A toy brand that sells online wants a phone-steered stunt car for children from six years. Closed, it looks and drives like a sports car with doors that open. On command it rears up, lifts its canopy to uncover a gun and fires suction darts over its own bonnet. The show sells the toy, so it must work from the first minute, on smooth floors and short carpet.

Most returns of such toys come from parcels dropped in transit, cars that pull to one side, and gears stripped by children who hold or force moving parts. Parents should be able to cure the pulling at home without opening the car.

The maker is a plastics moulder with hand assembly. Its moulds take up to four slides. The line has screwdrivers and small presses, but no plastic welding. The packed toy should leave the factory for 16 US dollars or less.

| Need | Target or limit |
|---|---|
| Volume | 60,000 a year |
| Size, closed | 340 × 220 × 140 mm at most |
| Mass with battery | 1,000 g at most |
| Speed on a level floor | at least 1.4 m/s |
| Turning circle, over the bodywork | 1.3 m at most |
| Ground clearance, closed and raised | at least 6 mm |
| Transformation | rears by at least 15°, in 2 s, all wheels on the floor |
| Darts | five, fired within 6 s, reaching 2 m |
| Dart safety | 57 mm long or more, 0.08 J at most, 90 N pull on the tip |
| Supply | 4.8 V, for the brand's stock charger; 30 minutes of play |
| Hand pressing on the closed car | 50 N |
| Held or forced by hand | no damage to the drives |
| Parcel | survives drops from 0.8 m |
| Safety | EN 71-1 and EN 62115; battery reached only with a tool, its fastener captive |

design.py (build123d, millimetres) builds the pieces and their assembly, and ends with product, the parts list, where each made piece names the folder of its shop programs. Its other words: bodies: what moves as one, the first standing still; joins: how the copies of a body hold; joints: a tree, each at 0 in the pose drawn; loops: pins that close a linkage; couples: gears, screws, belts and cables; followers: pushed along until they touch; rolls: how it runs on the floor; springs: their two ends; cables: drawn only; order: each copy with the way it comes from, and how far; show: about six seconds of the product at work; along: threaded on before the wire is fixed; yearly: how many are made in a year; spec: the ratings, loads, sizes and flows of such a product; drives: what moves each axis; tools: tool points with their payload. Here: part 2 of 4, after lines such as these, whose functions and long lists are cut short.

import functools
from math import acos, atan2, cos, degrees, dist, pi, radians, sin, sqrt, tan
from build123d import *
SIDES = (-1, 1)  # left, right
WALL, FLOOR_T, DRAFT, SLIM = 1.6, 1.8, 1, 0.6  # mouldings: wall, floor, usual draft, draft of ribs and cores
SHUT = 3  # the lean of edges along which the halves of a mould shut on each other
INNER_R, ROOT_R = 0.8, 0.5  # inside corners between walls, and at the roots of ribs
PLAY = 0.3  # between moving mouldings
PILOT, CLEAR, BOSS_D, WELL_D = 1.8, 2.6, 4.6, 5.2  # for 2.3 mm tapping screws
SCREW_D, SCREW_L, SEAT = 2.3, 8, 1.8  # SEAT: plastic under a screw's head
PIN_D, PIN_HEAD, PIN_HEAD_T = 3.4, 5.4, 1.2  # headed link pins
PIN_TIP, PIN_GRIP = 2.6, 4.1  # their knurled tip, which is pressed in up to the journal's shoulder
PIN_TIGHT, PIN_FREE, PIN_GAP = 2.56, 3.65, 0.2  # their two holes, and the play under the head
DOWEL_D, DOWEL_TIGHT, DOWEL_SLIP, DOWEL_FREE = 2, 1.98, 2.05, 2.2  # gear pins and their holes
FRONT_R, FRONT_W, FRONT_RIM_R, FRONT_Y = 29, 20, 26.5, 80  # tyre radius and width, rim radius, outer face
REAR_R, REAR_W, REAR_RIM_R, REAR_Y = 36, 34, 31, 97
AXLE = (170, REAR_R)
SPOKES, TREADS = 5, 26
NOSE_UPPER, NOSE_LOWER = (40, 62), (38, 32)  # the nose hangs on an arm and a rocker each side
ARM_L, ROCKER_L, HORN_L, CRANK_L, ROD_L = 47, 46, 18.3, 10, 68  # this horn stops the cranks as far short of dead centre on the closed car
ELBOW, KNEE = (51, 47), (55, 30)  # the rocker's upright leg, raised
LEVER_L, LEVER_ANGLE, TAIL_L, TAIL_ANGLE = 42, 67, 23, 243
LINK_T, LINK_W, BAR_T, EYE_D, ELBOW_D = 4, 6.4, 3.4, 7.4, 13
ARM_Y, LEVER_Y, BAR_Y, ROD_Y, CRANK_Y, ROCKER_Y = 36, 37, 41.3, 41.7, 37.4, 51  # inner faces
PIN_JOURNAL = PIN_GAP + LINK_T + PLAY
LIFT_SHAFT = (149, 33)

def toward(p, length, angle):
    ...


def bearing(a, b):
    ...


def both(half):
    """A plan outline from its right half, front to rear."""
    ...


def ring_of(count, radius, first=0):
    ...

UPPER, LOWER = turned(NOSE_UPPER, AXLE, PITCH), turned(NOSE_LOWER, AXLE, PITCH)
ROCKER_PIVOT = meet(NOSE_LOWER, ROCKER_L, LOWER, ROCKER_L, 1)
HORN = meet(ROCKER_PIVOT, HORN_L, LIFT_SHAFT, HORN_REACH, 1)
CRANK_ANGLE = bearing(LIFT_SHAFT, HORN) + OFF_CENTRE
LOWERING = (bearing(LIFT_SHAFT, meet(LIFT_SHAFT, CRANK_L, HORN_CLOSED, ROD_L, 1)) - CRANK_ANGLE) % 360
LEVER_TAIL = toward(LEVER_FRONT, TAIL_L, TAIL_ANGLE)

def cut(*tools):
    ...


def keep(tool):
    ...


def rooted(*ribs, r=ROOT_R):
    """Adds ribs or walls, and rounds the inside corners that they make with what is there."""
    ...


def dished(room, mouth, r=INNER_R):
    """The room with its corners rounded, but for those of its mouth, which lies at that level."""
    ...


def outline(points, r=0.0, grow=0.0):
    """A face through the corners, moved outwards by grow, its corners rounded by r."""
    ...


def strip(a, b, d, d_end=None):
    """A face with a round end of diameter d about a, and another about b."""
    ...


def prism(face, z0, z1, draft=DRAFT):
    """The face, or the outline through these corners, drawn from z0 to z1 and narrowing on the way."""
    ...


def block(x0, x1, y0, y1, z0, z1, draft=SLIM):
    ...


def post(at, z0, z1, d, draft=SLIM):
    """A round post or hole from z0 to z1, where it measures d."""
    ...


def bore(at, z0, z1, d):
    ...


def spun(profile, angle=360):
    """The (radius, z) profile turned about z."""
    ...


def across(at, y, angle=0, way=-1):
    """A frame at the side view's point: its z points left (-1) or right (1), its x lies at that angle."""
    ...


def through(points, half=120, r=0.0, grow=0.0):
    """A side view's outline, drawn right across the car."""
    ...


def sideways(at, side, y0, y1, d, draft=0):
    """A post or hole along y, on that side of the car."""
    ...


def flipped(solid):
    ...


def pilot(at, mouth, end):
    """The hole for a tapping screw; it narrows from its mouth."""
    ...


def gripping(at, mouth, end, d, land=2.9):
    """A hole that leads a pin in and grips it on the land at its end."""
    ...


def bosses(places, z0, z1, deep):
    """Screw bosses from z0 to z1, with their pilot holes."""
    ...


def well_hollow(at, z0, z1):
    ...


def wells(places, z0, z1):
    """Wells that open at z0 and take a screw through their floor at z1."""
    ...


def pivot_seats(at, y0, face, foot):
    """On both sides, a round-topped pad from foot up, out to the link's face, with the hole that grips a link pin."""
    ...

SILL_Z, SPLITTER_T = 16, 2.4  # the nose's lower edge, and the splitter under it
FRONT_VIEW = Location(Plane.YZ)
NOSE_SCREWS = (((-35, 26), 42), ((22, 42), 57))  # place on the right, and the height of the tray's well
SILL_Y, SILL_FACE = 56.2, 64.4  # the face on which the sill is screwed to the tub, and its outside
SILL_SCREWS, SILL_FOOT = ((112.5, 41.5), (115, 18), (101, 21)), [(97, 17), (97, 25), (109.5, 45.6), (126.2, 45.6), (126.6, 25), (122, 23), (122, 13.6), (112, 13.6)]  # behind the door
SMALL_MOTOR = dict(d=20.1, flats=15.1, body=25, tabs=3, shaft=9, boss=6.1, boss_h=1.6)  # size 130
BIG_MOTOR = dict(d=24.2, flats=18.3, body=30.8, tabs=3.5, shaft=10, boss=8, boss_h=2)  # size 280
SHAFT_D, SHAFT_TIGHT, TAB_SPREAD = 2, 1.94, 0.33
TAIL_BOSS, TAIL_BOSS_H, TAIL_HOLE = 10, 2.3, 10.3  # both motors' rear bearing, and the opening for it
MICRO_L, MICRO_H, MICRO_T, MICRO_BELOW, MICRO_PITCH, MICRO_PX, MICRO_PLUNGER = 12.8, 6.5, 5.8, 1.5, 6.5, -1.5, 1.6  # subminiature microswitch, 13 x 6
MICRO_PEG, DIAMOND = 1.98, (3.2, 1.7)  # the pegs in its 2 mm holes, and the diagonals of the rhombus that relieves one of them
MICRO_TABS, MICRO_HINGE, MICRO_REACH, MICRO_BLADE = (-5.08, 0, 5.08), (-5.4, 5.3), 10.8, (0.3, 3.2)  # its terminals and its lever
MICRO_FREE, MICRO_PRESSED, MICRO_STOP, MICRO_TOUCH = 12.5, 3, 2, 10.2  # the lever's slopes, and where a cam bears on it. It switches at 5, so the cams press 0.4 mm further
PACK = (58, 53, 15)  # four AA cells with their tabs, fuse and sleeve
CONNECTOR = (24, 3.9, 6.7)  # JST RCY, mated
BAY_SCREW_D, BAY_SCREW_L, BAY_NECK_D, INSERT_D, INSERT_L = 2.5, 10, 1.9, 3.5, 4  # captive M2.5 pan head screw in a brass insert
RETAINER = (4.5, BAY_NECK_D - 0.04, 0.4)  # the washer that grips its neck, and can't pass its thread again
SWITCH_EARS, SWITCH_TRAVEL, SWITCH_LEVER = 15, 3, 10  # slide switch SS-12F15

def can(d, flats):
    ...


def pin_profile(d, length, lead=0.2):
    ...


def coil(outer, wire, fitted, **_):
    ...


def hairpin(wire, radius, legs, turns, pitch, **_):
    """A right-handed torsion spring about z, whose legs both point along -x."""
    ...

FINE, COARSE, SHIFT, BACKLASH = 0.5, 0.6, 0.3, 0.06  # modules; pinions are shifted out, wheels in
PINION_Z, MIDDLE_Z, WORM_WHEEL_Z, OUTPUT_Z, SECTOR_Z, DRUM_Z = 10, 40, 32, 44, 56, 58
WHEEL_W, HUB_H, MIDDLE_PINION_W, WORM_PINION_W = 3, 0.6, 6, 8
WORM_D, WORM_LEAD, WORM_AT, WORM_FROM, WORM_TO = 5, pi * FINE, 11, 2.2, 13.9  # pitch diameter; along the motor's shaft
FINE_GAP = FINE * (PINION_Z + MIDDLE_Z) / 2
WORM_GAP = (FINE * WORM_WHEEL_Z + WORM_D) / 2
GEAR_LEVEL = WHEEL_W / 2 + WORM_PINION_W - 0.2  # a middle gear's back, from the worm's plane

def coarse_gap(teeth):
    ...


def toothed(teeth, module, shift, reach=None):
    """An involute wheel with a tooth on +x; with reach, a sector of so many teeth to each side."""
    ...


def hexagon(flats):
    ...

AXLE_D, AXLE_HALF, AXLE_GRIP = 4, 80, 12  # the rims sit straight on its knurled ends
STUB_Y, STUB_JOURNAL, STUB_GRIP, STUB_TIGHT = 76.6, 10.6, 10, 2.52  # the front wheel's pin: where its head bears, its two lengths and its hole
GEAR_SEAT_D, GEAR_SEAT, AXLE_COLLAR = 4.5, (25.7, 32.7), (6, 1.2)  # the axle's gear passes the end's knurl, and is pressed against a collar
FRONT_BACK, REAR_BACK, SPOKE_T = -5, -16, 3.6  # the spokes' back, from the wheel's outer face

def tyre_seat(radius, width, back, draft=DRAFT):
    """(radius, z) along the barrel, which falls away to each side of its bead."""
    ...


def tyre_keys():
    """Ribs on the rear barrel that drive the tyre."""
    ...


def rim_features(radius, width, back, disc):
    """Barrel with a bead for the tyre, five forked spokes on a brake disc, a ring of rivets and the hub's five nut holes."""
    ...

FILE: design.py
def make_rear_rim():
    end = AXLE_HALF - REAR_Y
    with BuildPart() as rim:
        rim_features(REAR_RIM_R, REAR_W, REAR_BACK, 19)
        add([post((0, 0), REAR_BACK, 56 - REAR_Y, 8), *tyre_keys()])
        cut(post((0, 0), REAR_BACK + 4, REAR_BACK + 1.6, 6), post((0, 0), 56 - REAR_Y, end - AXLE_GRIP, AXLE_D + 0.8), bore((0, 0), end - AXLE_GRIP, end, AXLE_D - 0.05))
    return rim.part


def tyre(radius, width, rim, back, shoulder):
    inner = [(r, 0, z) for r, z in tyre_seat(rim - 0.2, width, back, -SLIM)]  # stretched on
    edge, side = radius - 0.15, radius - 0.15 - shoulder
    corner = lambda z, way: [(side, 0, z), (side + 0.7 * shoulder, 0, z + way * 0.3 * shoulder), (edge, 0, z + way * shoulder)]
    lower, upper = corner(-width, 1), corner(0, -1)
    edges = [*Wire.make_polygon([upper[0], *inner, lower[0]], close=False).edges(), Edge.make_three_point_arc(*lower), Edge.make_three_point_arc(*upper),
             *Wire.make_polygon([lower[2], (radius, 0, -width / 2), upper[2]], close=False).edges()]
    return Solid.revolve(Face(Wire(edges)), 360, Axis.Z)


def make_front_tyre():
    with BuildPart() as front:
        add(tyre(FRONT_R, FRONT_W, FRONT_RIM_R, FRONT_BACK, 1.6))
    return front.part


def make_rear_tyre():
    groove = lambda z0, z1, deep, wide: prism([(REAR_R - deep, -wide / 2), (REAR_R + 1, -wide / 2 - 0.4), (REAR_R + 1, wide / 2 + 0.4), (REAR_R - deep, wide / 2)], z0, z1)
    with BuildPart() as rear:
        add(tyre(REAR_R, REAR_W, REAR_RIM_R, REAR_BACK, 3.6))
        cut(*tyre_keys())
        for z, way, first in ((0.5, -1, 0.25), (-REAR_W - 0.5, 1, 0.75)):  # staggered blocks, notched deeper at the shoulders
            notch = groove(z, z + way * (REAR_W / 2 - 0.5), 1.1, 1.9) + groove(z, z + way * 5, 2.4, 2.8)
            cut(*[Rot(0, 0, 360 * (k + first) / TREADS) * notch for k in range(TREADS)])
    return rear.part


def headed_profile(journal, grip):
    r, tip, head, end = PIN_D / 2, PIN_TIP / 2, PIN_HEAD / 2, -journal - grip
    return [(0, end), (tip - 0.3, end), (tip, end + 0.3), (tip, -journal), (r, -journal), (r, 0), (head, 0),
            (head, PIN_HEAD_T - 0.4), (head - 0.4, PIN_HEAD_T), (1.3, PIN_HEAD_T), (0.9, PIN_HEAD_T - 0.4), (0, PIN_HEAD_T - 0.4)]


def make_link_pin():
    with BuildPart() as pin:
        add(spun(headed_profile(PIN_JOURNAL, PIN_GRIP)))
    return pin.part


def make_stub_pin():
    with BuildPart() as pin:
        add(spun(headed_profile(STUB_JOURNAL, STUB_GRIP)))
    return pin.part


def axle_profile():
    """z is the car's y."""
    (start, end), (collar, thick), plain = GEAR_SEAT, AXLE_COLLAR, [(r, z - AXLE_HALF) for r, z in pin_profile(AXLE_D, 2 * AXLE_HALF, 0.4)]
    seat = [(AXLE_D / 2, start - thick), (collar / 2, start - thick), (collar / 2, start), (GEAR_SEAT_D / 2, start), (GEAR_SEAT_D / 2, end), (AXLE_D / 2, end + 0.7)]
    return plain[:3] + seat + plain[3:]


def make_axle():
    with BuildPart() as axle:
        add(spun(axle_profile()))
    return axle.part


# ---------------------------------------------------------------- nose tray and steering
KINGPIN_Y, KINGPIN_D, KINGPIN_HALF, STEER_ARM, LOCK = 57, 3.85, 9, 16, 22
PEG_D, PEG_FREE = 3, 3.25  # the tie rod's joints
TRAY_TOP, COVER_Z, ROD_Z, SECTOR_LEVEL = SILL_Z + FLOOR_T, 37, 23, 26.4
TRAY_PLAN = [(-52, 0), (-49, 24), (-41, 43.5), (-10, 43.5), (-5, 61.5), (5, 61.5), (11, 47.5), (31, 47.5), (33, 49), (43, 49)]
COVER_PLAN = [(-8, 32), (-4.5, 61), (4.5, 61), (9, 35), (44.6, 35), (44.6, 26), (37, 24)]
BEAM = (27, 49.5)  # y of two screws each side that join tray, web and cover into a beam, out to the kingpin
COVER_SCREWS = [(x, side * y) for x, y in ((-2, BEAM[0]), (0, BEAM[1]), (31, 19)) for side in SIDES]
SPLITTER_SCREWS = [(-44, -12), (-44, 12)]
SPLITTER_EDGE = [(-35, -81), (-46, -71.5), (-59, -54), (-69, -29), (-73, 0)]
GRILLE_WALL = [(-36.6, -66), (-51.5, -34), (-57, 0)]
STEER_GEAR = (coarse_gap(SECTOR_Z), 0)
STEER_MOTOR = toward(STEER_GEAR, FINE_GAP, 140)
STEER_MOTOR_Z, STRAP_REACH = COVER_Z + FLOOR_T, 15.7
STRAP_Z = STEER_MOTOR_Z + SMALL_MOTOR["body"]
STRAP_SCREWS = [(STEER_MOTOR[0], STEER_MOTOR[1] + side * STRAP_REACH) for side in SIDES]
TRIM_PIVOT, TRIM_TAB_X, SECTOR_TAB_X, TRIM = (-26, 0), -14, -9, 8
HAIRPIN = dict(wire=0.55, radius=3.3, legs=(17, 17), turns=3.5, pitch=0.6, preload=65, z=TRAY_TOP + 1.3)  # centres the wheels, and turns the idle motor back with them
TAB_HALF = HAIRPIN["radius"] - HAIRPIN["wire"] / 2 + 0.03
COIL_SEAT = HAIRPIN["z"] - HAIRPIN["wire"] / 2  # the spring lies between a collar of the tray and the sector's hub, so that its legs stay on both tabs
COIL_ROOF = COIL_SEAT + HAIRPIN["turns"] * HAIRPIN["pitch"] + HAIRPIN["wire"] + PLAY
COIL_COLLAR_D, COIL_HUB_D, LEG_RAIL_X, LEG_RAIL_HALF = 8, 7.2, (-12.2, -11), 10.5  # its lower leg slides on a rail between the tabs
DOWEL_L, DOWEL_SHORT = 20, 16
NOSE_FORK, TUB_FORK = (26, 24.5), (72, 23)


def lugs(at, base, z0, face):
    """Upright plates on both sides that carry the seats of a pair of link pins."""
    profile = outline([(base[0], z0 - 1), (base[1], z0 - 1), (base[1], z0), toward(at, 4, -5), toward(at, 4, 40), toward(at, 4, 90), toward(at, 4, 150), (base[0], z0)])
    plate = across((0, 0), 70) * prism(profile, 0, 140, 0)
    add([plate & block(base[0] - 5, base[1] + 5, side * (face - 4.4), side * (face - 1.8), z0 - 1, at[1] + 5) for side in SIDES])
    pivot_seats(at, face - 3, face, z0 - 1)


def wire_fork(at, z, gap=2.2, high=7):
    """Two posts that pinch wires, so that no pull reaches their ends."""
    add([post((at[0], at[1] + side * (gap / 2 + 1.2)), z, z + high, 2.4) for side in SIDES])


def make_nose_tray():
    with BuildPart() as tray:
        add(prism(outline(both(TRAY_PLAN), 1), SILL_Z, TRAY_TOP))
        rooted(*[block(-38, 42, side * 41, side * 42.6, SILL_Z, ROD_Z - 0.15) for side in SIDES], block(40.7, 42.3, -48, 48, SILL_Z, ROD_Z - 0.15),  # rails of the tie rod
               *[block(-1.5, 0.1, side * BEAM[0], side * BEAM[1], SILL_Z, COVER_Z) for side in SIDES])
        add([block(-0.7, 0.7, side * BEAM[1], side * KINGPIN_Y, SILL_Z, ROD_Z - 0.15) for side in SIDES])
        lugs(NOSE_LOWER, (32.8, 42.8), TRAY_TOP, ROCKER_Y - PLAY)
        add([post((0, side * KINGPIN_Y), TRAY_TOP, FRONT_R - 4.5, 7.2) for side in SIDES])
        cut(*[post((0, side * KINGPIN_Y), FRONT_R, FRONT_R - KINGPIN_HALF - 0.1, KINGPIN_D + 0.25) for side in SIDES])
        add([post((0, 0), TRAY_TOP, COIL_ROOF, 5), post(STEER_GEAR, TRAY_TOP, COVER_Z - 11.2, 4.6)])
        add([post((0, 0), TRAY_TOP, COIL_SEAT, COIL_COLLAR_D), block(*LEG_RAIL_X, -LEG_RAIL_HALF, LEG_RAIL_HALF, TRAY_TOP, COIL_SEAT)])
        cut(*[gripping(at, mouth, COVER_Z + 1 - DOWEL_L, DOWEL_TIGHT) for at, mouth in (((0, 0), COIL_ROOF), (STEER_GEAR, 26))])
        for side in SIDES:  # lock stops
            stop = toward((0, 0), 12, side * 59.5)
            add(prism(strip(stop, toward(stop, 7, side * 141), 3.24), TRAY_TOP, SECTOR_LEVEL + 2.6, SLIM))
        bosses(COVER_SCREWS, TRAY_TOP, COVER_Z, 9)
        cut(*[post(at, SILL_Z, COVER_Z - 10.5, 2) for at in COVER_SCREWS])
        bosses([*SPLITTER_SCREWS, TRIM_PIVOT], TRAY_TOP, ROD_Z, 7)
        for (x, y), z in NOSE_SCREWS:
            wells([(x, -y), (x, y)], SILL_Z, z)
        cut(block(TRIM_TAB_X - 1.9, TRIM_TAB_X + 1.5, -TAB_HALF - 1.76, TAB_HALF + 1.76, SILL_Z, TRAY_TOP, 0))
    return tray.part


def bow(half, shift=0.0):
    """A smooth line through these points and their mirror images."""
    return Edge.make_spline([(x + shift, y) for x, y in half + [(x, -y) for x, y in half[-2::-1]]])


def bowed_band(half, wide):
    front, back = bow(half), bow(half, wide)
    return Face(Wire([front, Edge.make_line(front @ 1, back @ 1), back, Edge.make_line(back @ 0, front @ 0)]))


def make_splitter():
    (tip_x, tip_y), low = SPLITTER_EDGE[0], SILL_Z - SPLITTER_T
    back = [(tip_x, tip_y), (tip_x, -50), (-39.5, -42), (-39.5, 42), (tip_x, 50), (tip_x, -tip_y)]
    wall = lambda z, lean: Pos(lean, 0, z) * bowed_band(GRILLE_WALL, 1.5 - 2 * lean).outer_wire()
    with BuildPart() as splitter:
        add(prism(Face(Wire([bow(SPLITTER_EDGE), *Wire.make_polygon(back, close=False).edges()])), low, SILL_Z, 0))
        add(prism(bowed_band([(x + 0.4, 0.99 * y) for x, y in SPLITTER_EDGE[1:]], 2.2), SILL_Z - 1, SILL_Z + 0.7, 0))  # rolled edge
        add(Solid.make_loft([wall(SILL_Z - 1, -0.2), wall(35, 0.15)], ruled=True) & prism([(-70, -65.5), (-30, -65.5), (-30, 65.5), (-70, 65.5)], low, 40))  # dark wall behind the intakes
        cut(through([(-70, 24), (-56, 28.5), (-47, 35.5), (-70, 40)]))
        cut(*[bore(at, low, SILL_Z, CLEAR) for at in SPLITTER_SCREWS])
    return splitter.part


def make_steering_cover():
    top = COVER_Z + FLOOR_T
    seat = lambda grow: Pos(*STEER_MOTOR) * Rot(0, 0, 90) * can(SMALL_MOTOR["d"] + grow, SMALL_MOTOR["flats"] + grow)
    with BuildPart() as cover:
        add(prism(outline(both(COVER_PLAN), 1), COVER_Z, top, 0))
        lugs(NOSE_UPPER, (25, 44.3), top, ARM_Y - PLAY)
        add([block(38, 39.4, side * 26, side * 32.5, COVER_Z, top + 14) for side in SIDES])
        add([block(way * 2.7, way * 4.1, side * 37, side * (KINGPIN_Y + 2), COVER_Z, top + 2.5) for side in SIDES for way in SIDES])
        add([post((0, side * KINGPIN_Y), COVER_Z, z, 7) for side in SIDES for z in (FRONT_R + 4.5, top + 1)])
        cut(*[post((0, side * KINGPIN_Y), FRONT_R, FRONT_R + KINGPIN_HALF + 0.1, KINGPIN_D + 0.25) for side in SIDES])
        add(prism(seat(2.9), top, top + 7))  # socket of the 130 motor
        bosses(STRAP_SCREWS, top, STRAP_Z, 10)
        wire_fork(NOSE_FORK, top)
        cut(*[post(at, COVER_Z, STRAP_Z - 13, 2) for at in STRAP_SCREWS])
        cut(prism(seat(0.3), top + 7, top, SLIM))
        add(post(STEER_GEAR, COVER_Z, COVER_Z - 1.2, 4.6))
        cut(bore(STEER_MOTOR, 30, top, 6.5), *[bore(at, 30, top - 0.6, DOWEL_SLIP) for at in ((0, 0), STEER_GEAR)], *[bore(at, 30, top, CLEAR) for at in COVER_SCREWS])
    return cover.part


def make_motor_strap():
    with BuildPart() as strap:
        add([prism(strip((-STRAP_REACH, 0), (STRAP_REACH, 0), 8), 0, SEAT), post((0, 0), 0, SEAT, SMALL_MOTOR["d"] + 0.4, DRAFT)])
        cut(bore((0, 0), 0, SEAT, TAIL_HOLE), *[bore((side * STRAP_REACH, 0), 0, SEAT, CLEAR) for side in SIDES])
        cut(*[bore((side * SMALL_MOTOR["d"] * TAB_SPREAD, 0), 0, SEAT, 3.4) for side in SIDES])
    return strap.part


def make_knuckle():
    """Alike above and below, so that it serves both sides."""
    with BuildPart() as knuckle:
        add([post((0, 0), 0, side * KINGPIN_HALF, KINGPIN_D) for side in SIDES])
        add([prism(strip((0, 0), (-STEER_ARM, 0), 4.4, 6.4), -1.5, 1.5, 0), sideways((0, 0), 1, -2.4, STUB_Y - STUB_JOURNAL - KINGPIN_Y, 6)])
        cut(sideways((0, 0), 1, -3, 9, STUB_TIGHT), bore((-STEER_ARM, 0), -2, 2, PEG_FREE))
    return knuckle.part


def make_tie_rod():
    with BuildPart() as rod:
        add(prism(strip((0, -KINGPIN_Y), (0, KINGPIN_Y), 5), 0, 2.8))
        add([post((0, y), 2.8, top - ROD_Z - 0.2, 4) for y, top in ((-KINGPIN_Y, FRONT_R - 1.5), (0, SECTOR_LEVEL), (KINGPIN_Y, FRONT_R - 1.5))])
        add([post((0, y), 2.8, 8, PEG_D) for y in (-KINGPIN_Y, 0, KINGPIN_Y)])
        cut(*[post((0, y), 0, 2, 2) for y in (-KINGPIN_Y, 0, KINGPIN_Y)])
    return rod.part


def make_steering_sector():
    with BuildPart() as sector:
        add([prism(toothed(SECTOR_Z, COARSE, -SHIFT, 4), 0, WHEEL_W, 0), prism(strip((0, 0), (-STEER_ARM, 0), 7.4, 6.4), 0, WHEEL_W, 0)])
        add([post((0, 0), 0, z - SECTOR_LEVEL, d) for z, d in ((COIL_ROOF + 0.1, COIL_HUB_D), (COVER_Z - 0.2, 4.8))])
        add(block(SECTOR_TAB_X - 0.9, SECTOR_TAB_X + 0.9, -TAB_HALF - 0.06, TAB_HALF + 0.06, 0, TRAY_TOP + 0.5 - SECTOR_LEVEL))  # lies between the spring's legs
        cut(post((0, 0), 11, COIL_ROOF - SECTOR_LEVEL, DOWEL_FREE - 0.1), bore((-STEER_ARM, 0), 0, WHEEL_W, PEG_FREE))
    return sector.part


def make_centring_spring():
    with BuildPart() as spring:
        add(hairpin(**HAIRPIN))
    return spring.part


def make_trim_lever():
    reach = TRIM_TAB_X - TRIM_PIVOT[0]
    with BuildPart() as lever:
        add(prism(strip((0, 0), (reach, 0), 9, 12), 0, -SEAT))
        add([block(reach - 0.9, reach + 0.9, -TAB_HALF - 0.03, TAB_HALF + 0.03, 0, ROD_Z - 0.4 - SILL_Z), block(6, reach + 4, -0.8, 0.8, 0, -4)])
        cut(bore((0, 0), 0, -SEAT, SCREW_D + 0.2))
    return lever.part


# ---------------------------------------------------------------- gear cases
# Each is split square to its shafts, at z = 0 of its own frame.
EAR_H = 7.5  # the bosses that the lid is screwed to


def case_outer(plan, depth):
    return prism(outline(plan, 2), 0, depth)


def case_room(plan, depth):
    return dished(prism(outline(plan, 1.2, -WALL), 0, depth - WALL * depth / abs(depth)), 0)


def case_half(plan, depth, ears, lid):
    """A pan with ears: flat ones with holes on the lid, bosses on the other half."""
    way, middle = depth / abs(depth), [sum(v) / len(plan) for v in zip(*plan)]
    add(case_outer(plan, depth))
    add([prism(strip(at, toward(at, 4, bearing(at, middle)), 5.6 if lid else 4.6), 0, way * (SEAT if lid else EAR_H)) for at in ears])
    cut(case_room(plan, depth))
    cut(*[bore(at, 0, way * 8, CLEAR) if lid else pilot(at, 0, way * EAR_H) for at in ears])


def pin_seats(seats, floor, d, end):
    """The holes are blind in both halves, so that a pin can't walk out."""
    add([post(at, floor, z, 4.2) for at, z in seats])
    if abs(end) > abs(floor):
        add([post(at, floor, end + 1.3 * end / abs(end), 4.8) for at, _ in seats])
    cut(*[gripping(at, z, end, d) for at, z in seats])


def foot_hole(u, bottom, level, out=1):
    return Location(Plane((u, bottom, level), z_dir=(0, 1, 0))) * bore((0, 0), -out, 7.4, PILOT)


def feet(places, bottom, floor, level):
    """Ribs inside the lowest wall, for screws that come up through the tub."""
    add([block(u - BOSS_D / 2, u + BOSS_D / 2, bottom + 0.8, bottom + 8.2, floor, 0) for u in places])
    cut(*[foot_hole(u, bottom, level) for u in places])


def worm_motor_place(wheel, upright):
    """The 130 motor whose worm lies over that wheel; upright: its flats lie parallel to the split plane."""
    return Location(Plane((wheel[0] + WORM_AT, wheel[1] + WORM_GAP, 0), x_dir=(0, 1, 0) if upright else (0, 0, 1), z_dir=(-1, 0, 0)))


def worm_place(wheel, angle):
    return Location(Plane((wheel[0] + WORM_AT, wheel[1] + WORM_GAP, 0), x_dir=(0, -1, 0), z_dir=(-1, 0, 0))) * Rot(0, 0, -WORM_WHEEL_Z * (angle - 90))


def motor_tail(wheel, upright, way):
    """The opening for the motor's rear bearing and terminals."""
    u, v = wheel[0] + WORM_AT + SMALL_MOTOR["body"], wheel[1] + WORM_GAP
    half, deep = (8, 1.6) if upright else (1.7, 8)
    return block(u - 1, u + 4, v - half, v + half, 0, way * deep, DRAFT) + worm_motor_place(wheel, upright) * bore((0, 0), -24, -29, TAIL_HOLE)


def motor_cradle(wheel, upright, floor):
    u, v, m = wheel[0] + WORM_AT, wheel[1] + WORM_GAP, SMALL_MOTOR
    half, place = (m["d"] if upright else m["flats"]) / 2 + 1.2, worm_motor_place(wheel, upright)
    rooted(*[block(u + a, u + b, v - half, v + half, floor, 0) for a, b in ((-1.5, 1.9), (21, 22.5))])
    cut(place * prism(can(m["d"] + 0.15, m["flats"] + 0.15), 1, -24, 0) & block(u - 0.16, u + 30, v - 12, v + 12, 0, floor * 1.3))
    cut(place * bore((0, 0), 0, 3, m["boss"] + 0.1), motor_tail(wheel, upright, floor / abs(floor)))


def micro_place(centre, angle, crest, level):
    """A microswitch whose pressed lever lies on the cam's crest, in that direction from the centre."""
    lever = Pos(*toward(centre, crest + MICRO_BLADE[0] / 2, angle), level) * Rot(0, 0, angle + 90) * Pos(-MICRO_TOUCH, 0, 0)
    return lever * Rot(0, 0, -MICRO_PRESSED) * Pos(-MICRO_HINGE[0], -MICRO_HINGE[1], 0)


def micro_holes(place):
    return [tuple((place * Pos(side * MICRO_PITCH / 2, 0, 0)).position)[:2] for side in SIDES]


def micro_pegs(place, floor, seat, end):
    """A round peg locates the switch. The other is a diamond, which only keeps it from turning, and so takes up the scatter of the holes' distance."""
    holes, (long, wide), way = micro_holes(place), DIAMOND, bearing(*micro_holes(place))
    first, second = (post(at, seat, end, MICRO_PEG - 2 * abs(end - seat) * tan(radians(SLIM))) for at in holes)
    diamond = prism([toward(holes[1], size / 2, way + 90 * k) for k, size in enumerate((wide, long, wide, long))], seat, end, SLIM)
    add([post(at, floor, seat, 3.6) for at in holes])
    add([first, second & diamond])


def wire_notch(at, way):
    return block(at[0] - 2.2, at[0] + 2.2, at[1] - 2.2, at[1] + 2.2, 0, way * 2.8, 0)


# Rear drive: 280 motor, 4 x 4.4 = 17.6 : 1. The frame's z points left.
DRIVE_Y, DRIVE_DEPTH, DRIVE_LID, DRIVE_SLOPE = 28, 9.6, -8.6, 10
DRIVE_GEAR = toward(AXLE, coarse_gap(OUTPUT_Z), DRIVE_SLOPE)
DRIVE_MOTOR = toward(DRIVE_GEAR, FINE_GAP, DRIVE_SLOPE)
DRIVE_BOTTOM, DRIVE_FEET, DRIVE_FOOT_LEVEL = 19.8, (164, 176), 4
DRIVE_PLAN = [(154, 29), (160, DRIVE_BOTTOM), (180, DRIVE_BOTTOM), (204, 25.6), (212, 33), (210, 52), (201, 56.5), (162, 52.2), (154, 44)]
DRIVE_EARS = [(155.5, 21.5), (178, 57), (210, 27.8)]
DRIVE_FLOOR, CUP_END = DRIVE_DEPTH - WALL, DRIVE_DEPTH - WALL + BIG_MOTOR["body"]
CUP_R, CUP_LAND = 1.1, 12  # the cup's corners, and the land on which the motor's end rests, clear of their rounding
DRIVE_BOSS_END = DRIVE_Y - GEAR_SEAT[0] + AXLE_COLLAR[1] + 0.2


def motor_cup(grow, z0, z1, r):
    plan = can(BIG_MOTOR["d"] + grow, BIG_MOTOR["flats"] + grow)
    plan = plan.fillet_2d(r, [corner for corner in plan.vertices() if abs(corner.Y) > 1])
    return prism(Pos(*DRIVE_MOTOR) * Rot(0, 0, DRIVE_SLOPE + 90) * plan, z0, z1, 0.85)


def make_drive_case():
    with BuildPart() as case:
        case_half(DRIVE_PLAN, DRIVE_DEPTH, DRIVE_EARS, False)
        rooted(motor_cup(3.9, DRIVE_DEPTH - 0.5, CUP_END + ROOT_R + WALL, CUP_R + WALL))
        add(post(AXLE, DRIVE_FLOOR, DRIVE_BOSS_END, 7.6))
        pin_seats([(DRIVE_GEAR, WHEEL_W + HUB_H + 0.2)], DRIVE_FLOOR, DOWEL_TIGHT, DRIVE_FLOOR)
        cut(dished(motor_cup(1.1, DRIVE_FLOOR - 0.1, CUP_END + ROOT_R, CUP_R), DRIVE_FLOOR - 0.1, ROOT_R))
        add(post(DRIVE_MOTOR, CUP_END + WALL, CUP_END, CUP_LAND))
        cut(post(AXLE, 10, 2, AXLE_D + 0.2), bore(DRIVE_MOTOR, CUP_END - 1, CUP_END + 3, TAIL_HOLE - 0.15))
        cut(*[bore(toward(DRIVE_MOTOR, side * BIG_MOTOR["d"] * TAB_SPREAD, DRIVE_SLOPE + 90), CUP_END - 1, CUP_END + 3, 3.4) for side in SIDES])
        feet(DRIVE_FEET, DRIVE_BOTTOM, DRIVE_FLOOR, DRIVE_FOOT_LEVEL)
    return case.part


def make_drive_lid():
    floor = DRIVE_LID + WALL
    with BuildPart() as lid:
        case_half(DRIVE_PLAN, DRIVE_LID, DRIVE_EARS, True)
        add(post(AXLE, floor, -5.9, 7.6))
        for angle in (-100, 0, 100):  # three webs hold the motor in its cup and centre its bearing, which sets the pinion's mesh
            inner, outer = (toward(DRIVE_MOTOR, r, DRIVE_SLOPE + angle) for r in (BIG_MOTOR["boss"] / 2 + 1, 7.6))
            add(prism(strip(inner, outer, 2.3), floor, DRIVE_FLOOR - 0.05, 0.75))
        pin_seats([(DRIVE_GEAR, -MIDDLE_PINION_W - 0.2)], floor, DOWEL_SLIP, DRIVE_FLOOR - DOWEL_SHORT - 0.2)
        cut(bore(AXLE, 0, -12, AXLE_D + 0.25))
    return lid.part


def make_axle_gear():
    with BuildPart() as gear:
        add(prism(toothed(OUTPUT_Z, COARSE, -SHIFT), 0, 5, 0))
        cut(post((0, 0), 5, 2, 21, 3))
        add(post((0, 0), 2, 8, 8.4))
        cut(bore((0, 0), 0, 8, GEAR_SEAT_D - 0.08))
    return gear.part


# Lift: 130 motor, 32 x 4 x 4.4 = 563 : 1, through a clutch that clicks over. The frame's z points left.
LIFT_DEPTH, LIFT_LID, HEX, LIFT_HALF, JOURNAL_D, HUB_END = 14.1, -16.6, 4, 39.8, 7.4, 17.6
LUG_W, LUG_L = 2.4, 2  # each crank's lug enters a notch in the hub, so that it fits one way only
LIFT_GEAR = toward(LIFT_SHAFT, coarse_gap(OUTPUT_Z), 112)
LIFT_WHEEL = toward(LIFT_GEAR, FINE_GAP, 97)
LIFT_BOTTOM, LIFT_FEET, LIFT_FOOT_LEVEL = 17, (135.8, 161.4), 5
LIFT_BACK = LIFT_WHEEL[0] + WORM_AT + SMALL_MOTOR["body"] + WALL + 0.3
LIFT_PLAN = [(133, LIFT_BOTTOM), (165, LIFT_BOTTOM), (165.6, 58.6), (LIFT_BACK, 58.6), (LIFT_BACK, 83.2), (149, 83.2), (134, 76), (130.2, 62), (130.2, 40)]
LIFT_EARS = [(168.2, 22), (168.8, 47), (128.4, 27), (153, 86)]
LIFT_NOTCH = (165, 54.5)
CLUTCH_FACE, CLUTCH_GEAR_W, CLUTCH_R, CLUTCH_TOOTH, CLUTCH_TEETH = 0.8, 4, 7.4, 0.8, 6
CAM_BASE, CAM_R, CAM_NOSE, POSE_ANGLE = 7.5, 9.7, 4, 85
POSE_SWITCHES = [micro_place(LIFT_SHAFT, POSE_ANGLE, CAM_R, 0.1 + k * MICRO_T) for k in range(2)]  # "stop" closes in both poses, "up" only in the raised one
CLUTCH_SPRING, CLUTCH_SLIPS = dict(outer=10, wire=0.9, fitted=8.7, free=13.5, coils=3), 0.22  # 14 N on flanks of 55 degrees; N m
COLLAR_Y = CLUTCH_FACE + CLUTCH_GEAR_W + CLUTCH_SPRING["fitted"]
DOWEL_FOOT = 7.5  # how far the pins of a worm gear case go into its first half
DOWEL_HEAD = DOWEL_L - DOWEL_FOOT + 0.2


def make_lift_case():
    floor = LIFT_DEPTH - WALL
    with BuildPart() as case:
        case_half(LIFT_PLAN, LIFT_DEPTH, LIFT_EARS, False)
        motor_cradle(LIFT_WHEEL, True, floor)
        pin_seats([(LIFT_WHEEL, WHEEL_W / 2 + HUB_H + 0.2), (LIFT_GEAR, -0.1)], floor, DOWEL_TIGHT, DOWEL_FOOT)
        micro_pegs(POSE_SWITCHES[0], floor, 2 * MICRO_T + 0.1, 1.5)
        feet(LIFT_FEET, LIFT_BOTTOM, floor, LIFT_FOOT_LEVEL)
        cut(bore(LIFT_SHAFT, 0, LIFT_DEPTH, JOURNAL_D + 0.2), wire_notch(LIFT_NOTCH, 1))
    return case.part


def make_lift_lid():
    floor = LIFT_LID + WALL
    with BuildPart() as lid:
        case_half(LIFT_PLAN, LIFT_LID, LIFT_EARS, True)
        motor_cradle(LIFT_WHEEL, True, floor)
        pin_seats([(LIFT_WHEEL, -GEAR_LEVEL - 0.4), (LIFT_GEAR, -GEAR_LEVEL - HUB_H - 0.2)], floor, DOWEL_SLIP, -DOWEL_HEAD)
        rooted(*[block(120, 175, v - 0.7, v + 0.7, floor, floor + 4) & case_outer(LIFT_PLAN, LIFT_LID) for v in (LIFT_SHAFT[1] - 6.6, LIFT_SHAFT[1] + 6.6)])  # carry the clutch spring
        add(post(micro_holes(POSE_SWITCHES[0])[0], floor, 0.05, 3))  # keeps the switches on their pegs
        cut(bore(LIFT_SHAFT, 0, -18, JOURNAL_D + 0.25))
    return lid.part


def make_clutch_spring():
    with BuildPart() as spring:
        add(coil(**CLUTCH_SPRING))
    return spring.part


def lift_shaft_profile():
    """Round the hexagon's corners, with a lead-in at each end."""
    return [(r, z - LIFT_HALF) for r, z in pin_profile(2 * HEX / sqrt(3) + 0.1, 2 * LIFT_HALF, 0.7)]


def make_lift_shaft():
    with BuildPart() as shaft:
        add(prism(hexagon(HEX), -LIFT_HALF, LIFT_HALF, 0))
        keep(spun(lift_shaft_profile()))
    return shaft.part


def clutch_teeth(radius, z, high, grow=0.0):
    return [post(at, z, z + high + grow * high / abs(high), 1.4 + grow, 35) for at in ring_of(CLUTCH_TEETH, radius)]


def pose_lobe(turn, inset=0.0):
    """A short lobe that meets the switches when the cranks have turned so far from the raised pose."""
    return strip((0, 0), toward((0, 0), CAM_R - CAM_NOSE, CRANK_ANGLE - POSE_ANGLE + turn), 2 * (CAM_BASE - inset), 2 * (CAM_NOSE - inset))


def make_clutch_hub():
    """Slides onto the hexagon shaft, and lies between the cranks. z is the car's y."""
    floor = WALL - LIFT_DEPTH + 0.05
    with BuildPart() as hub:
        add(bore((0, 0), CLUTCH_FACE, -1, 2 * CAM_R + 0.6))
        add([prism(pose_lobe(0), -1, floor + 1.5, SLIM), prism(pose_lobe(LOWERING), -1, -MICRO_T + 0.4, SLIM)])
        cut(prism(pose_lobe(0, 1.3), floor + 1.5, -1))
        add([post((0, 0), -1, floor, 9), post((0, 0), floor, -HUB_END, JOURNAL_D - 0.1), post((0, 0), 0, HUB_END, JOURNAL_D)])
        add(clutch_teeth(CLUTCH_R, CLUTCH_FACE, CLUTCH_TOOTH))
        cut(*[prism(hexagon(HEX + 0.04), CLUTCH_FACE, side * 4.5, -SLIM) + post((0, 0), side * HUB_END, side * 4.5, 4.85) for side in SIDES])
        cut(*[block(0, 6, -LUG_W / 2 - 0.15, LUG_W / 2 + 0.15, side * HUB_END, side * (HUB_END - LUG_L)) for side in SIDES])
    return hub.part


def make_clutch_gear():
    with BuildPart() as gear:
        add(prism(toothed(OUTPUT_Z, COARSE, -SHIFT), 0, CLUTCH_GEAR_W, 0))
        cut(post((0, 0), CLUTCH_GEAR_W, 2.2, 21, 3) - post((0, 0), 2, CLUTCH_GEAR_W, 11, 3))
        cut(bore((0, 0), 0, CLUTCH_GEAR_W, JOURNAL_D + 0.55), *clutch_teeth(CLUTCH_R, 0, CLUTCH_TOOTH, 0.04))
    return gear.part


def make_clutch_collar():
    """Carries the spring's thrust to the lid."""
    with BuildPart() as collar:
        add(bore((0, 0), 0, 1.48, 10.8))
        cut(bore((0, 0), 0, 1.48, JOURNAL_D + 0.35))
    return collar.part


# ---------------------------------------------------------------- launcher; its frame's x, y, z are the car's y, z, x
GUN_X, GUN_FRONT, GUN_LID = 115.5, -13.5, 12.2  # the split, and the halves' depths
DRUM_AXIS, BARRELS, BARREL_R, DRUM_ANGLE = (0, 51), 5, 11.5, 115
MUZZLE_X, SHROUD_X, DISC_X, BREECH_X, CHAMBER_X, GEAR_X, GEAR_W = 60.6, 68, 70.2, 90.2, 94.7, 117, 4
SHROUD_R, LIP_R, DISC_R, TRIP_R = 19.3, 16.3, 17, 16.2
GATE_FLAT = 0.6  # drum and plunger are set back so far at their gates, whose vestiges then stay clear of the guides
TRIP_RAMP = (-34, -2, 2, 20)  # degrees from the top: the cam rises at 15 degrees, dwells, and falls at 25
DART_X, DART_L, DART_D, NECK_D, CUP_D, CUP_L = 45, 58, 5, 3, 13, 15
DART_HEAD, HEAD_GROOVE, HEAD_SLOT = 7.5, (9, 10.6, 3.2), (11.6, 14, 2)  # inside the cup: from, to and width
CATCH_T, CATCH_W, CATCH_FOOT, CATCH_TIP, STROKE = 2.8, 7.8, 8.5, 18.15, 15
CATCH_TRAVEL, CATCH_SPARE = CATCH_TIP - TRIP_R, 0.2  # the dart is free after 1.2
PLUNGER_X = CHAMBER_X + STROKE
DART_SPRING = dict(outer=5.8, wire=0.45, fitted=8.5, free=32, coils=12)
CATCH_SPRING = dict(outer=2.4, wire=0.2, fitted=4.6, free=7.6, coils=8)  # 0.57 to 0.94 N
SLIP_SPRING, SLIP_R, SLIP_TOOTH, SLIP_FACE = dict(outer=3.4, wire=0.35, fitted=4.3, free=6.8, coils=4), 5.3, 0.5, 1.6  # the middle gear is a clutch: 3.4 N on flanks of 55 degrees
DRUM_SLIPS, SLIP_SEAT = 0.21, GEAR_LEVEL - WHEEL_W - MIDDLE_PINION_W - SLIP_SPRING["fitted"]  # N m at the drum, 12 N on a tooth
GUN_GEAR = toward(DRUM_AXIS, coarse_gap(DRUM_Z), 168.5)  # 32 x 4 x 5.8 = 742 : 1
GUN_WHEEL = toward(GUN_GEAR, FINE_GAP, 96.5)
GUN_BOTTOM, GUN_FEET, GUN_FOOT_LEVEL = 30.4, (-18, 18), 4
GUN_SIDE = GUN_WHEEL[0] + WORM_AT + SMALL_MOTOR["body"] + WALL + 0.3
GUN_PLAN = [(-22, GUN_BOTTOM), (22, GUN_BOTTOM), (30.5, 42), (30.5, 63), (GUN_SIDE, 71), (GUN_SIDE, 87.6), (-21, 87.6), (-32.7, 74), (-32.7, 47)]
GUN_EARS = [(-29.8, 37), (29.3, 35), (24.5, 69.8), (-28.5, 83.5)]
GUN_NOTCH, AIM_LED, AIM_X, AIM_WIRES = (30, 52), (0, 78), 77, (96, 78)
INDEX_CREST, INDEX_ANGLE, INDEX_LEVEL, INDEX_TRACK = 15.95, 18, -11, 111  # the breech closes the switch as a barrel passes the top
INDEX_SWITCH = micro_place(DRUM_AXIS, INDEX_ANGLE, INDEX_CREST, INDEX_LEVEL)


def trip_ramp(grow=0.0):
    """The cam's outline about the drum's axis."""
    (a, b, c, d), low, crest = TRIP_RAMP, CATCH_TIP + 0.6 - grow, TRIP_R - 0.2 - grow
    at = lambda r, angle: toward((0, 0), r, 90 + angle)
    arcs = [(at(low, a), at((low + crest) / 2, (a + b) / 2), at(crest, b)), (at(crest, b), at(crest, 0), at(crest, c)), (at(crest, c), at((low + crest) / 2, (c + d) / 2), at(low, d)),
            (at(low, d), at(SHROUD_R + 1.5, (a + d) / 2), at(low, a))]
    return Face(Wire([Edge.make_three_point_arc(*arc) for arc in arcs]))


def trip_cam():
    """Pushes in each catch as it passes the top."""
    front, back = DISC_X + 2.6 - GUN_X, CHAMBER_X - 1 - GUN_X
    ends = [Pos(*DRUM_AXIS, z) * trip_ramp(-(z - front) * tan(radians(SLIM))).outer_wire() for z in (front, back)]
    return Solid.make_loft(ends, ruled=True)


def cam_window():
    """A notch in the shroud's lip, through which the mould forms the cam's end."""
    front, back = SHROUD_X - GUN_X, DISC_X + 2.6 - GUN_X
    ends = [Pos(*DRUM_AXIS, z) * trip_ramp(grow).outer_wire() for z, grow in ((front, 0.02 + (back - front) * tan(radians(SHUT))), (back, 0.02))]
    return Solid.make_loft(ends, ruled=True) & post(DRUM_AXIS, front, back, 2 * DISC_R + 0.7, DRAFT)


def shroud_bore():
    """The drum's disc runs in its front; behind, it is wider for the catches."""
    floor = GUN_FRONT + WALL + 0.1
    return post(DRUM_AXIS, floor, DISC_X - PLAY - GUN_X, 2 * DISC_R + 0.35) + post(DRUM_AXIS, 0.2, BREECH_X - 1 - GUN_X, 2 * CATCH_TIP + 0.9)


def aim_box(inset):
    return block(inset - 9.6, 9.6 - inset, 67 + 2.6 * inset, 85 - inset, GUN_FRONT + 0.5 + inset, AIM_X + inset - GUN_X)

def aim_wire_hole(out=12):
    return Location(Plane((0, AIM_WIRES[1], AIM_WIRES[0] - GUN_X), z_dir=(1, 0, 0))) * bore((0, 0), 5, out, 4)


def make_launcher_case():
    floor, front = GUN_FRONT + WALL, SHROUD_X - GUN_X
    with BuildPart() as case:
        case_half(GUN_PLAN, GUN_FRONT, GUN_EARS, False)
        add([post(DRUM_AXIS, GUN_FRONT + 0.5, front, 2 * SHROUD_R), aim_box(0)])
        add(post(DRUM_AXIS, GUN_FRONT + 0.5, BREECH_X - 2.6 - GUN_X, 2 * SHROUD_R + 1.8))  # band round the shroud
        pin_seats([(GUN_WHEEL, -WHEEL_W / 2 - HUB_H - 0.2), (GUN_GEAR, SLIP_SEAT)], floor, DOWEL_TIGHT, -DOWEL_FOOT)
        cut(shroud_bore() - trip_cam(), dished(aim_box(WALL), GUN_FRONT + 0.5 + WALL), cam_window())
        cut(bore(DRUM_AXIS, front, front + 2, 2 * LIP_R), bore(AIM_LED, AIM_X - GUN_X, AIM_X - GUN_X + 3, 3.06))
        cut(aim_wire_hole())
        motor_cradle(GUN_WHEEL, False, floor)
        micro_pegs(INDEX_SWITCH, floor, INDEX_LEVEL, INDEX_LEVEL + 5)
        cut(wire_notch(GUN_NOTCH, -1))
    return case.part


def make_launcher_lid():
    floor = GUN_LID - WALL
    with BuildPart() as lid:
        case_half(GUN_PLAN, GUN_LID, GUN_EARS, True)
        motor_cradle(GUN_WHEEL, False, floor)
        pin_seats([(GUN_WHEEL, GEAR_LEVEL + 0.4), (GUN_GEAR, GEAR_LEVEL + HUB_H + 0.02)], floor, DOWEL_SLIP, DOWEL_HEAD)
        add(post(micro_holes(INDEX_SWITCH)[1], floor, INDEX_LEVEL + MICRO_T + 0.05, 3))  # keeps the switch on its pegs
        add(post(DRUM_AXIS, floor, GEAR_X + GEAR_W + PLAY - GUN_X, 11.4))
        cut(post(DRUM_AXIS, GUN_LID, 0, 8.4))
        feet(GUN_FEET, GUN_BOTTOM, floor, GUN_FOOT_LEVEL)
    return lid.part


def make_slip_wheel():
    with BuildPart() as wheel:
        add(prism(toothed(MIDDLE_Z, FINE, -SHIFT), 0, WHEEL_W, 0))
        cut(post((0, 0), WHEEL_W, SLIP_FACE, 2 * SLIP_R + 3.8, 5))
        add(post((0, 0), 0, -HUB_H, 4.4))
        cut(bore((0, 0), -HUB_H, SLIP_FACE, DOWEL_FREE), *clutch_teeth(SLIP_R, SLIP_FACE, -SLIP_TOOTH, 0.04))
    return wheel.part


def make_slip_pinion():
    """Its flange lies in the wheel, and clicks over when the drum is held or twisted."""
    flange, end = WHEEL_W - 0.1, WHEEL_W + MIDDLE_PINION_W
    with BuildPart() as pinion:
        add([bore((0, 0), SLIP_FACE, flange, 2 * SLIP_R + 3.2), prism(toothed(PINION_Z, COARSE, SHIFT), flange, end, 0)])
        add(clutch_teeth(SLIP_R, SLIP_FACE, -SLIP_TOOTH))
        cut(post((0, 0), end, SLIP_FACE, DOWEL_FREE - 0.08))
    return pinion.part


def make_slip_spring():
    with BuildPart() as spring:
        add(coil(**SLIP_SPRING))
    return spring.part


def barrel_ring(first=0, radius=BARREL_R):
    return ring_of(BARRELS, radius, first)


def make_drum():
    with BuildPart() as drum:
        add(bore((0, 0), DISC_X, DISC_X + 1.7, 2 * DISC_R))
        rooted(*[post(at, DISC_X, BREECH_X, 8.2) for at in barrel_ring()], r=INNER_R)
        add([post(at, DISC_X, z, d, DRAFT) for z, d in ((65.5, 9.2), (MUZZLE_X, 8)) for at in barrel_ring()])
        bosses([(0, 0)], DISC_X, BREECH_X, 12)
        rooted(*[Rot(0, 0, 360 * k / BARRELS) * block(1.5, 8.2, -0.8, 0.8, DISC_X, BREECH_X) for k in range(BARRELS)])  # cover the catch springs
        add(post((0, 0), DISC_X, DISC_X - 1.5, 6, 20))
        cut(*[post(at, z, DISC_X, DART_D + 0.4) for at in barrel_ring() for z in (MUZZLE_X, BREECH_X)])
        cut(block(-DISC_R - 1, GATE_FLAT - DISC_R, -6, 6, DISC_X, DISC_X + 1.7, 0))
        cut(Rot(0, 0, -DRUM_ANGLE) * prism(trip_ramp(0.1), DISC_X, DISC_X + 1.7, 0))  # passes the trip cam on the way in
    return drum.part


def make_breech():
    """Each catch slides in from the rim with its spring, which a funnel leads to its seat."""
    floor, half, pegs = BREECH_X + CATCH_T + PLAY, CATCH_W / 2 + 0.15, barrel_ring(36, BARREL_R + 1)
    seat, mouth = CATCH_FOOT - CATCH_SPRING["fitted"], CATCH_FOOT - CATCH_TRAVEL - CATCH_SPARE - 0.1
    slot = prism([(seat, -1.35), (mouth, -1.9), (mouth, -half), (18, -half), (18, half), (mouth, half), (mouth, 1.9), (seat, 1.35)], BREECH_X, floor, SLIM)
    flat, web = BARREL_R * cos(pi / BARRELS) + 4.5, BARREL_R * sin(pi / BARRELS)
    with BuildPart() as breech:
        add(post((0, 0), CHAMBER_X, BREECH_X, 2 * TRIP_R - 0.6))
        cut(*[Rot(0, 0, 360 * k / BARRELS) * slot for k in range(BARRELS)])
        add([post(at, CHAMBER_X, GEAR_X, 8.7) for at in barrel_ring()] + [post(at, BREECH_X, BREECH_X - 4, 6.3) for at in pegs])
        add([Rot(0, 0, 36 + 360 * k / BARRELS) * block(flat - 1.5, flat, -web, web, CHAMBER_X, INDEX_TRACK) for k in range(BARRELS)])  # the index switch's track
        cut(*[post(at, GEAR_X, CHAMBER_X, 6.4) for at in barrel_ring()], *[post(at, BREECH_X - 4, floor - 0.4, 3.4) for at in pegs])
        cut(*[bore(at, floor, CHAMBER_X, DART_D + 0.4) for at in barrel_ring()], bore((0, 0), BREECH_X, CHAMBER_X, CLEAR))
    return breech.part


def make_drum_gear():
    back = GEAR_X + GEAR_W
    with BuildPart() as gear:
        add(prism(toothed(DRUM_Z, COARSE, -SHIFT), GEAR_X, back, 0))
        cut(post((0, 0), back, back - 2.4, 13.6, 2))
        add([post((0, 0), GEAR_X, CHAMBER_X, 7.6), post((0, 0), GEAR_X, GUN_X + GUN_LID, 8.2)] + [post(at, GEAR_X, GEAR_X - 3, 5.2) for at in barrel_ring(36)])
        add(post((0, 0), GEAR_X, back, 10.4))
        cut(*[bore(at, GEAR_X, PLUNGER_X + 1.3 + DART_SPRING["fitted"], 6.4) for at in barrel_ring()], *[post(at, back, GEAR_X - 1.8, 2.6) for at in barrel_ring(36)])
        cut(well_hollow((0, 0), GUN_X + GUN_LID, CHAMBER_X), bore((0, 0), CHAMBER_X, GEAR_X, CLEAR))
    return gear.part


def make_catch():
    """The inner end of its slot drops into the dart's neck; the outer end clears the dart at full travel. A peg on its foot carries its spring, and ends short enough for the gate's vestige."""
    r, slot, peg = CATCH_W / 2, BARREL_R - NECK_D / 2 + 2.73, CATCH_SPRING["outer"] - 2 * CATCH_SPRING["wire"]
    with BuildPart() as catch:
        add([block(CATCH_FOOT, CATCH_TIP - r, -r, r, 0, CATCH_T, 0), bore((CATCH_TIP - r, 0), 0, CATCH_T, CATCH_W)])
        add(Pos(CATCH_FOOT, 0, CATCH_T / 2) * Rot(0, -90, 0) * spun([(0, 0), (peg / 2, 0), (peg / 2, 1), (peg / 2 - 0.25, 1.7), (0, 1.7)]))
        cut(prism(strip((slot, 0), (slot + 1, 0), DART_D + 0.5), 0, CATCH_T, 0))
    return catch.part


def make_plunger():
    """Its coned nose finds the breech's hole however it leans."""
    nose, flange = DART_X + DART_L - PLUNGER_X, 6.15
    with BuildPart() as plunger:
        add([bore((0, 0), 0, 1.3, flange), post((0, 0), 0, nose + 2, 4.6), spun([(0, nose), (1.5, nose), (2.3, nose + 2), (0, nose + 2)]), post((0, 0), 1.3, 3.3, 4.6, 3)])
        cut(post((0, 0), 3.3, nose + 2, 2.2), block(flange / 2 - GATE_FLAT, flange, -3, 3, 0, 1.3, 0))
    return plunger.part


def make_dart_spring():
    with BuildPart() as spring:
        add(coil(**DART_SPRING))
    return spring.part


def make_catch_spring():
    with BuildPart() as spring:
        add(coil(**CATCH_SPRING))
    return spring.part


@functools.cache
def make_dart_shaft():
    """The cup is moulded over its head, into a square groove and through a slot; these and the bond hold 90 N twice over."""
    r, neck, end = DART_D / 2, BREECH_X + CATCH_T + 0.12 - DART_X, DART_L
    (a, b, groove), (c, d, slot) = HEAD_GROOVE, HEAD_SLOT
    with BuildPart() as shaft:
        add(spun([(0, DART_HEAD), (r, DART_HEAD), (r, a), (groove / 2, a), (groove / 2, b), (r, b),
                  (r, neck - 5), (NECK_D / 2, neck - 3.2), (NECK_D / 2, neck), (r, neck), (r, end - 2), (1.3, end), (0, end)]))
        cut(block(-r, r, -slot / 2, slot / 2, c, d, 0))
    return shaft.part


def cup_body():
    r = CUP_D / 2
    return spun([(0, 3.6), (2.4, 3), (r - 0.6, 0), (r, 0), (r, 0.5), (4.6, 3.4), (3.9, 5.2), (4.1, 6.5), (4, CUP_L), (0, CUP_L)])


def make_dart_cup():
    with BuildPart() as cup:
        add(cup_body())
        cut(make_dart_shaft())
    return cup.part


# ---------------------------------------------------------------- links
def link(points, holes):
    """A rounded bar through the points, with a hub for each hole: (place, diameter)."""
    section = outline([(x * LINK_W / 2, y * BAR_T / 2) for x, y in ((-1, -1), (1, -1), (1, 1), (-1, 1))], 1.5)
    add([Pos(*a, LINK_T / 2) * Rot(0, 0, bearing(a, b)) * FRONT_VIEW * prism(section, 0, dist(a, b), 0) for a, b in zip(points, points[1:])])
    add([bore(at, 0, LINK_T, EYE_D) for at in points])
    cut(*[bore(at, 0, LINK_T, d) for at, d in holes])


def make_arm():
    with BuildPart() as arm:
        link([(0, 0), (ARM_L, 0)], [((0, 0), PIN_FREE), ((ARM_L, 0), PIN_FREE)])
    return arm.part


def make_front_lever():
    tail = toward((0, 0), TAIL_L, TAIL_ANGLE - LEVER_ANGLE)
    with BuildPart() as lever:
        link([tail, (0, 0), (LEVER_L, 0)], [(tail, PIN_TIGHT), ((0, 0), PIN_FREE), ((LEVER_L, 0), PIN_FREE)])
    return lever.part


def make_rear_lever():
    with BuildPart() as lever:
        link([(0, 0), (LEVER_L, 0)], [((0, 0), PIN_FREE), ((LEVER_L, 0), PIN_FREE)])
    return lever.part


def make_canopy_bar():
    end = (dist(ELBOW, LEVER_TAIL), 0)
    with BuildPart() as bar:
        link([(0, 0), end], [((0, 0), PIN_FREE), (end, PIN_FREE)])
    return bar.part


def make_connecting_rod():
    with BuildPart() as rod:
        link([(0, 0), (ROD_L, 0)], [((0, 0), PIN_FREE)])
        add(post((ROD_L, 0), LINK_T, ROCKER_Y - PLAY - ROD_Y, 6.4))
        cut(bore((ROD_L, 0), 0, 10, PIN_TIGHT))
    return rod.part


def make_crank():
    """Pressed on until the shaft meets the floor of its socket; its sleeve reaches to the clutch hub."""
    end, floor = HUB_END + 0.2 - CRANK_Y, LIFT_HALF - CRANK_Y
    with BuildPart() as crank:
        add([prism(strip((0, 0), (CRANK_L, 0), 8.6, 6.8), 0, LINK_T), post((0, 0), 0, end, JOURNAL_D)])
        add(post((0, 0), end, end - LUG_L, JOURNAL_D - 0.1) & block(0, 6, -LUG_W / 2, LUG_W / 2, end, end - LUG_L))
        cut(post((0, 0), end - LUG_L, floor - 6, 4.75), prism(hexagon(HEX - 0.06), floor - 6, floor, 0), bore((CRANK_L, 0), 0, LINK_T, PIN_TIGHT))
    return crank.part


@functools.cache
def make_rocker_left():
    """The nose's lower link, with a horn for the connecting rod and a leg for the canopy; its z points outwards."""
    with BuildPart() as rocker:
        link([LOWER, ROCKER_PIVOT, HORN, KNEE, ELBOW], [(at, PIN_FREE) for at in (LOWER, ROCKER_PIVOT, HORN)])
        add([bore(ELBOW, LINK_T - BAR_T, LINK_T, ELBOW_D), post(ELBOW, 1, BAR_Y + LINK_T + PLAY - ROCKER_Y, 8.6, DRAFT)])
        cut(bore(ELBOW, -6, 2, PIN_TIGHT))
    return rocker.part


def make_rocker_right():
    with BuildPart() as rocker:
        add(make_rocker_left().mirror(Plane.XY))
    return rocker.part


# ---------------------------------------------------------------- tub, with the battery bay under its front deck
TUB_Z, TUB_Y, TUB_FRONT, TUB_BACK, TUB_LOW, TUB_HIGH = 12, 50, 47, 215.5, 30, 48
TUB_TOP = TUB_Z + FLOOR_T
TAIL_SLOPE = [(181, TUB_Z), (230, 29)]  # clears the floor when the body is raised
BAY_X, BAY_Y, DECK_CHAMFER = (49, 109.6), 32.2, [(40, 24.6), (56, TUB_LOW)]
DASH = (((47.4, 30), (67, 30), 27), ((57, 17), (66.5, 16), 31.2))  # the faceted step on the front deck: its foot and its top
PACK_AT, CONNECTOR_AT = (80, PACK[1] / 2 + 0.5 - BAY_Y, TUB_Z + PACK[2] / 2 + 0.1), (80, 29.9, TUB_Z + CONNECTOR[2] / 2 + 0.05)
FENCE_Y = PACK_AT[1] + PACK[1] / 2 + 0.5  # beside the pack lies a channel for its plug and the slack of both leads
LATCH_Y, LATCH_W, LATCH_Z, BAY_SCREW, BAY_HOLE, SUPPLY_FORK = (-15, 15), 8, (13.2, 14.7), (114, 0), (97, 27), (105, 30)
BAY_HOLE_SIZE = (9, 6.5)  # passes the supply lead's JST RCY and XH plugs
INSERT_Z = TUB_Z - WALL + BAY_SCREW_L - INSERT_L  # under it, a pocket lets the captive screw drop out of its thread
SWITCH_AT, SWITCH_Z = (122, 38), TUB_Z + SCREW_L  # its lever stands 2 mm proud of the flat floor, and its screws end inside it
SWITCH_SCREWS = [(SWITCH_AT[0] + side * SWITCH_EARS / 2, SWITCH_AT[1]) for side in SIDES]
BUSH_D, BUSH_Y = 8, 53
BOARD_AT, BOARD_Z, BOARD_SIZE, BOARD_T, BOARD_HOLES, BOARD_PROP = (197.5, 0), 58, (27, 93), 1.6, (-42, 42), (191, -19)
BOARD_SCREWS = [(BOARD_AT[0], y) for y in BOARD_HOLES]
PLUG_X = -9  # JST XH and PH sockets along the board's front edge
PLUGS = {"supply": (32.4, 2.5), "switch": (24.5, 2), "launcher": (9.5, 2), "nose": (-5.5, 2), "lift": (-20.5, 2), "drive": (-31, 2)}  # y of pin 1, and pitch
UNIT_SCREWS = {  # wells for the screws of the three gear cases, and their heights
    "drive": ([(x, DRIVE_Y - DRIVE_FOOT_LEVEL) for x in DRIVE_FEET], DRIVE_BOTTOM),
    "lift": ([(x, -LIFT_FOOT_LEVEL) for x in LIFT_FEET], LIFT_BOTTOM),
    "launcher": ([(GUN_X + GUN_FOOT_LEVEL, y) for y in GUN_FEET], GUN_BOTTOM)}


def under_tail(lift=0.0):
    (x0, z0), (x1, z1) = TAIL_SLOPE
    foot = x0 - lift * (x1 - x0) / (z1 - z0)
    return through([(foot, z0), (x1, z1 + lift), (x1, 0), (foot, 0)], 70)


def bay(grow):
    (x0, z0), (x1, z1) = DECK_CHAMFER
    drop = FLOOR_T - grow
    box = block(BAY_X[0] - grow, BAY_X[1] + grow, -BAY_Y - grow, BAY_Y + grow, TUB_Z, TUB_LOW - drop)
    return (box - through([(x0, z0 - drop), (x1, z1 - drop), (x1, 40), (x0, 40)], 40)).solid()


def pack_ribs():
    """Hold the pack at its front and top; two more are notched for its connector."""
    (x, _, z), (u, v, w), (long, _, thick), (_, wide, high) = PACK_AT, CONNECTOR_AT, PACK, CONNECTOR
    notch = block(u - 12, u + 12, v - wide / 2 - 0.2, BAY_Y + 2, TUB_Z, w + high / 2 + 0.2)
    ribs = [block(u + side * 7 - 0.6, u + side * 7 + 0.6, v - wide / 2 - 1.3, BAY_Y + 1, TUB_LOW, TUB_Z + 4) - notch for side in SIDES]
    for y in (-23, 5):
        ribs += [block(BAY_X[0] - 1, x - long / 2 - 0.4, y - 0.6, y + 0.6, TUB_LOW, TUB_Z + 3), block(x - 26, x + 26, y - 0.6, y + 0.6, TUB_LOW, z + thick / 2 + 0.4)]
    return ribs


def latch_slots(out=1):
    return [FRONT_VIEW * block(y - LATCH_W / 2 - 0.3, y + LATCH_W / 2 + 0.3, *LATCH_Z, TUB_FRONT - out, BAY_X[0] + 0.3, 0) for y in LATCH_Y]


def bay_hole():
    """The supply lead's way through the deck."""
    (x, y), (long, wide) = BAY_HOLE, BAY_HOLE_SIZE
    return Pos(x, y) * prism(outline(both([(-long / 2, wide / 2), (long / 2, wide / 2)]), 1), TUB_Z + 10, TUB_LOW, 0)


def axle_keyholes():
    """The axle drops in from above; a bush pushed in from the side locks it."""
    way = lambda side: across(AXLE, 0, 90, side) * block(0, 20, -2.4, 2.4, BUSH_Y + 1, 46.5)
    return [sideways(AXLE, side, BUSH_Y + 1, 46.5, BUSH_D - 0.06) + way(side) for side in SIDES]


def sill_holes(side):
    return [sideways(at, side, SILL_Y + 1, TUB_Y - 0.8, PILOT) for at in SILL_SCREWS]


def sill_seat(side):
    """Three bosses, tied by ribs."""
    ribs = [prism(strip(a, b, 1.4), TUB_Y - 1, SILL_Y - 0.3, SLIM) for a, b in ((SILL_SCREWS[0], SILL_SCREWS[1]), (SILL_SCREWS[1], SILL_SCREWS[2]))]
    right = [across((0, 0), 0) * rib.mirror(Plane.XY) for rib in ribs] + [sideways(at, 1, TUB_Y - 1, SILL_Y, BOSS_D + 0.6, DRAFT) for at in SILL_SCREWS]
    return right if side > 0 else [flipped(part) for part in right]


def insert_hole():
    return post(BAY_SCREW, TUB_Z, INSERT_Z, RETAINER[0] + 0.5) + bore(BAY_SCREW, INSERT_Z, INSERT_Z + INSERT_L + 1.2, INSERT_D)
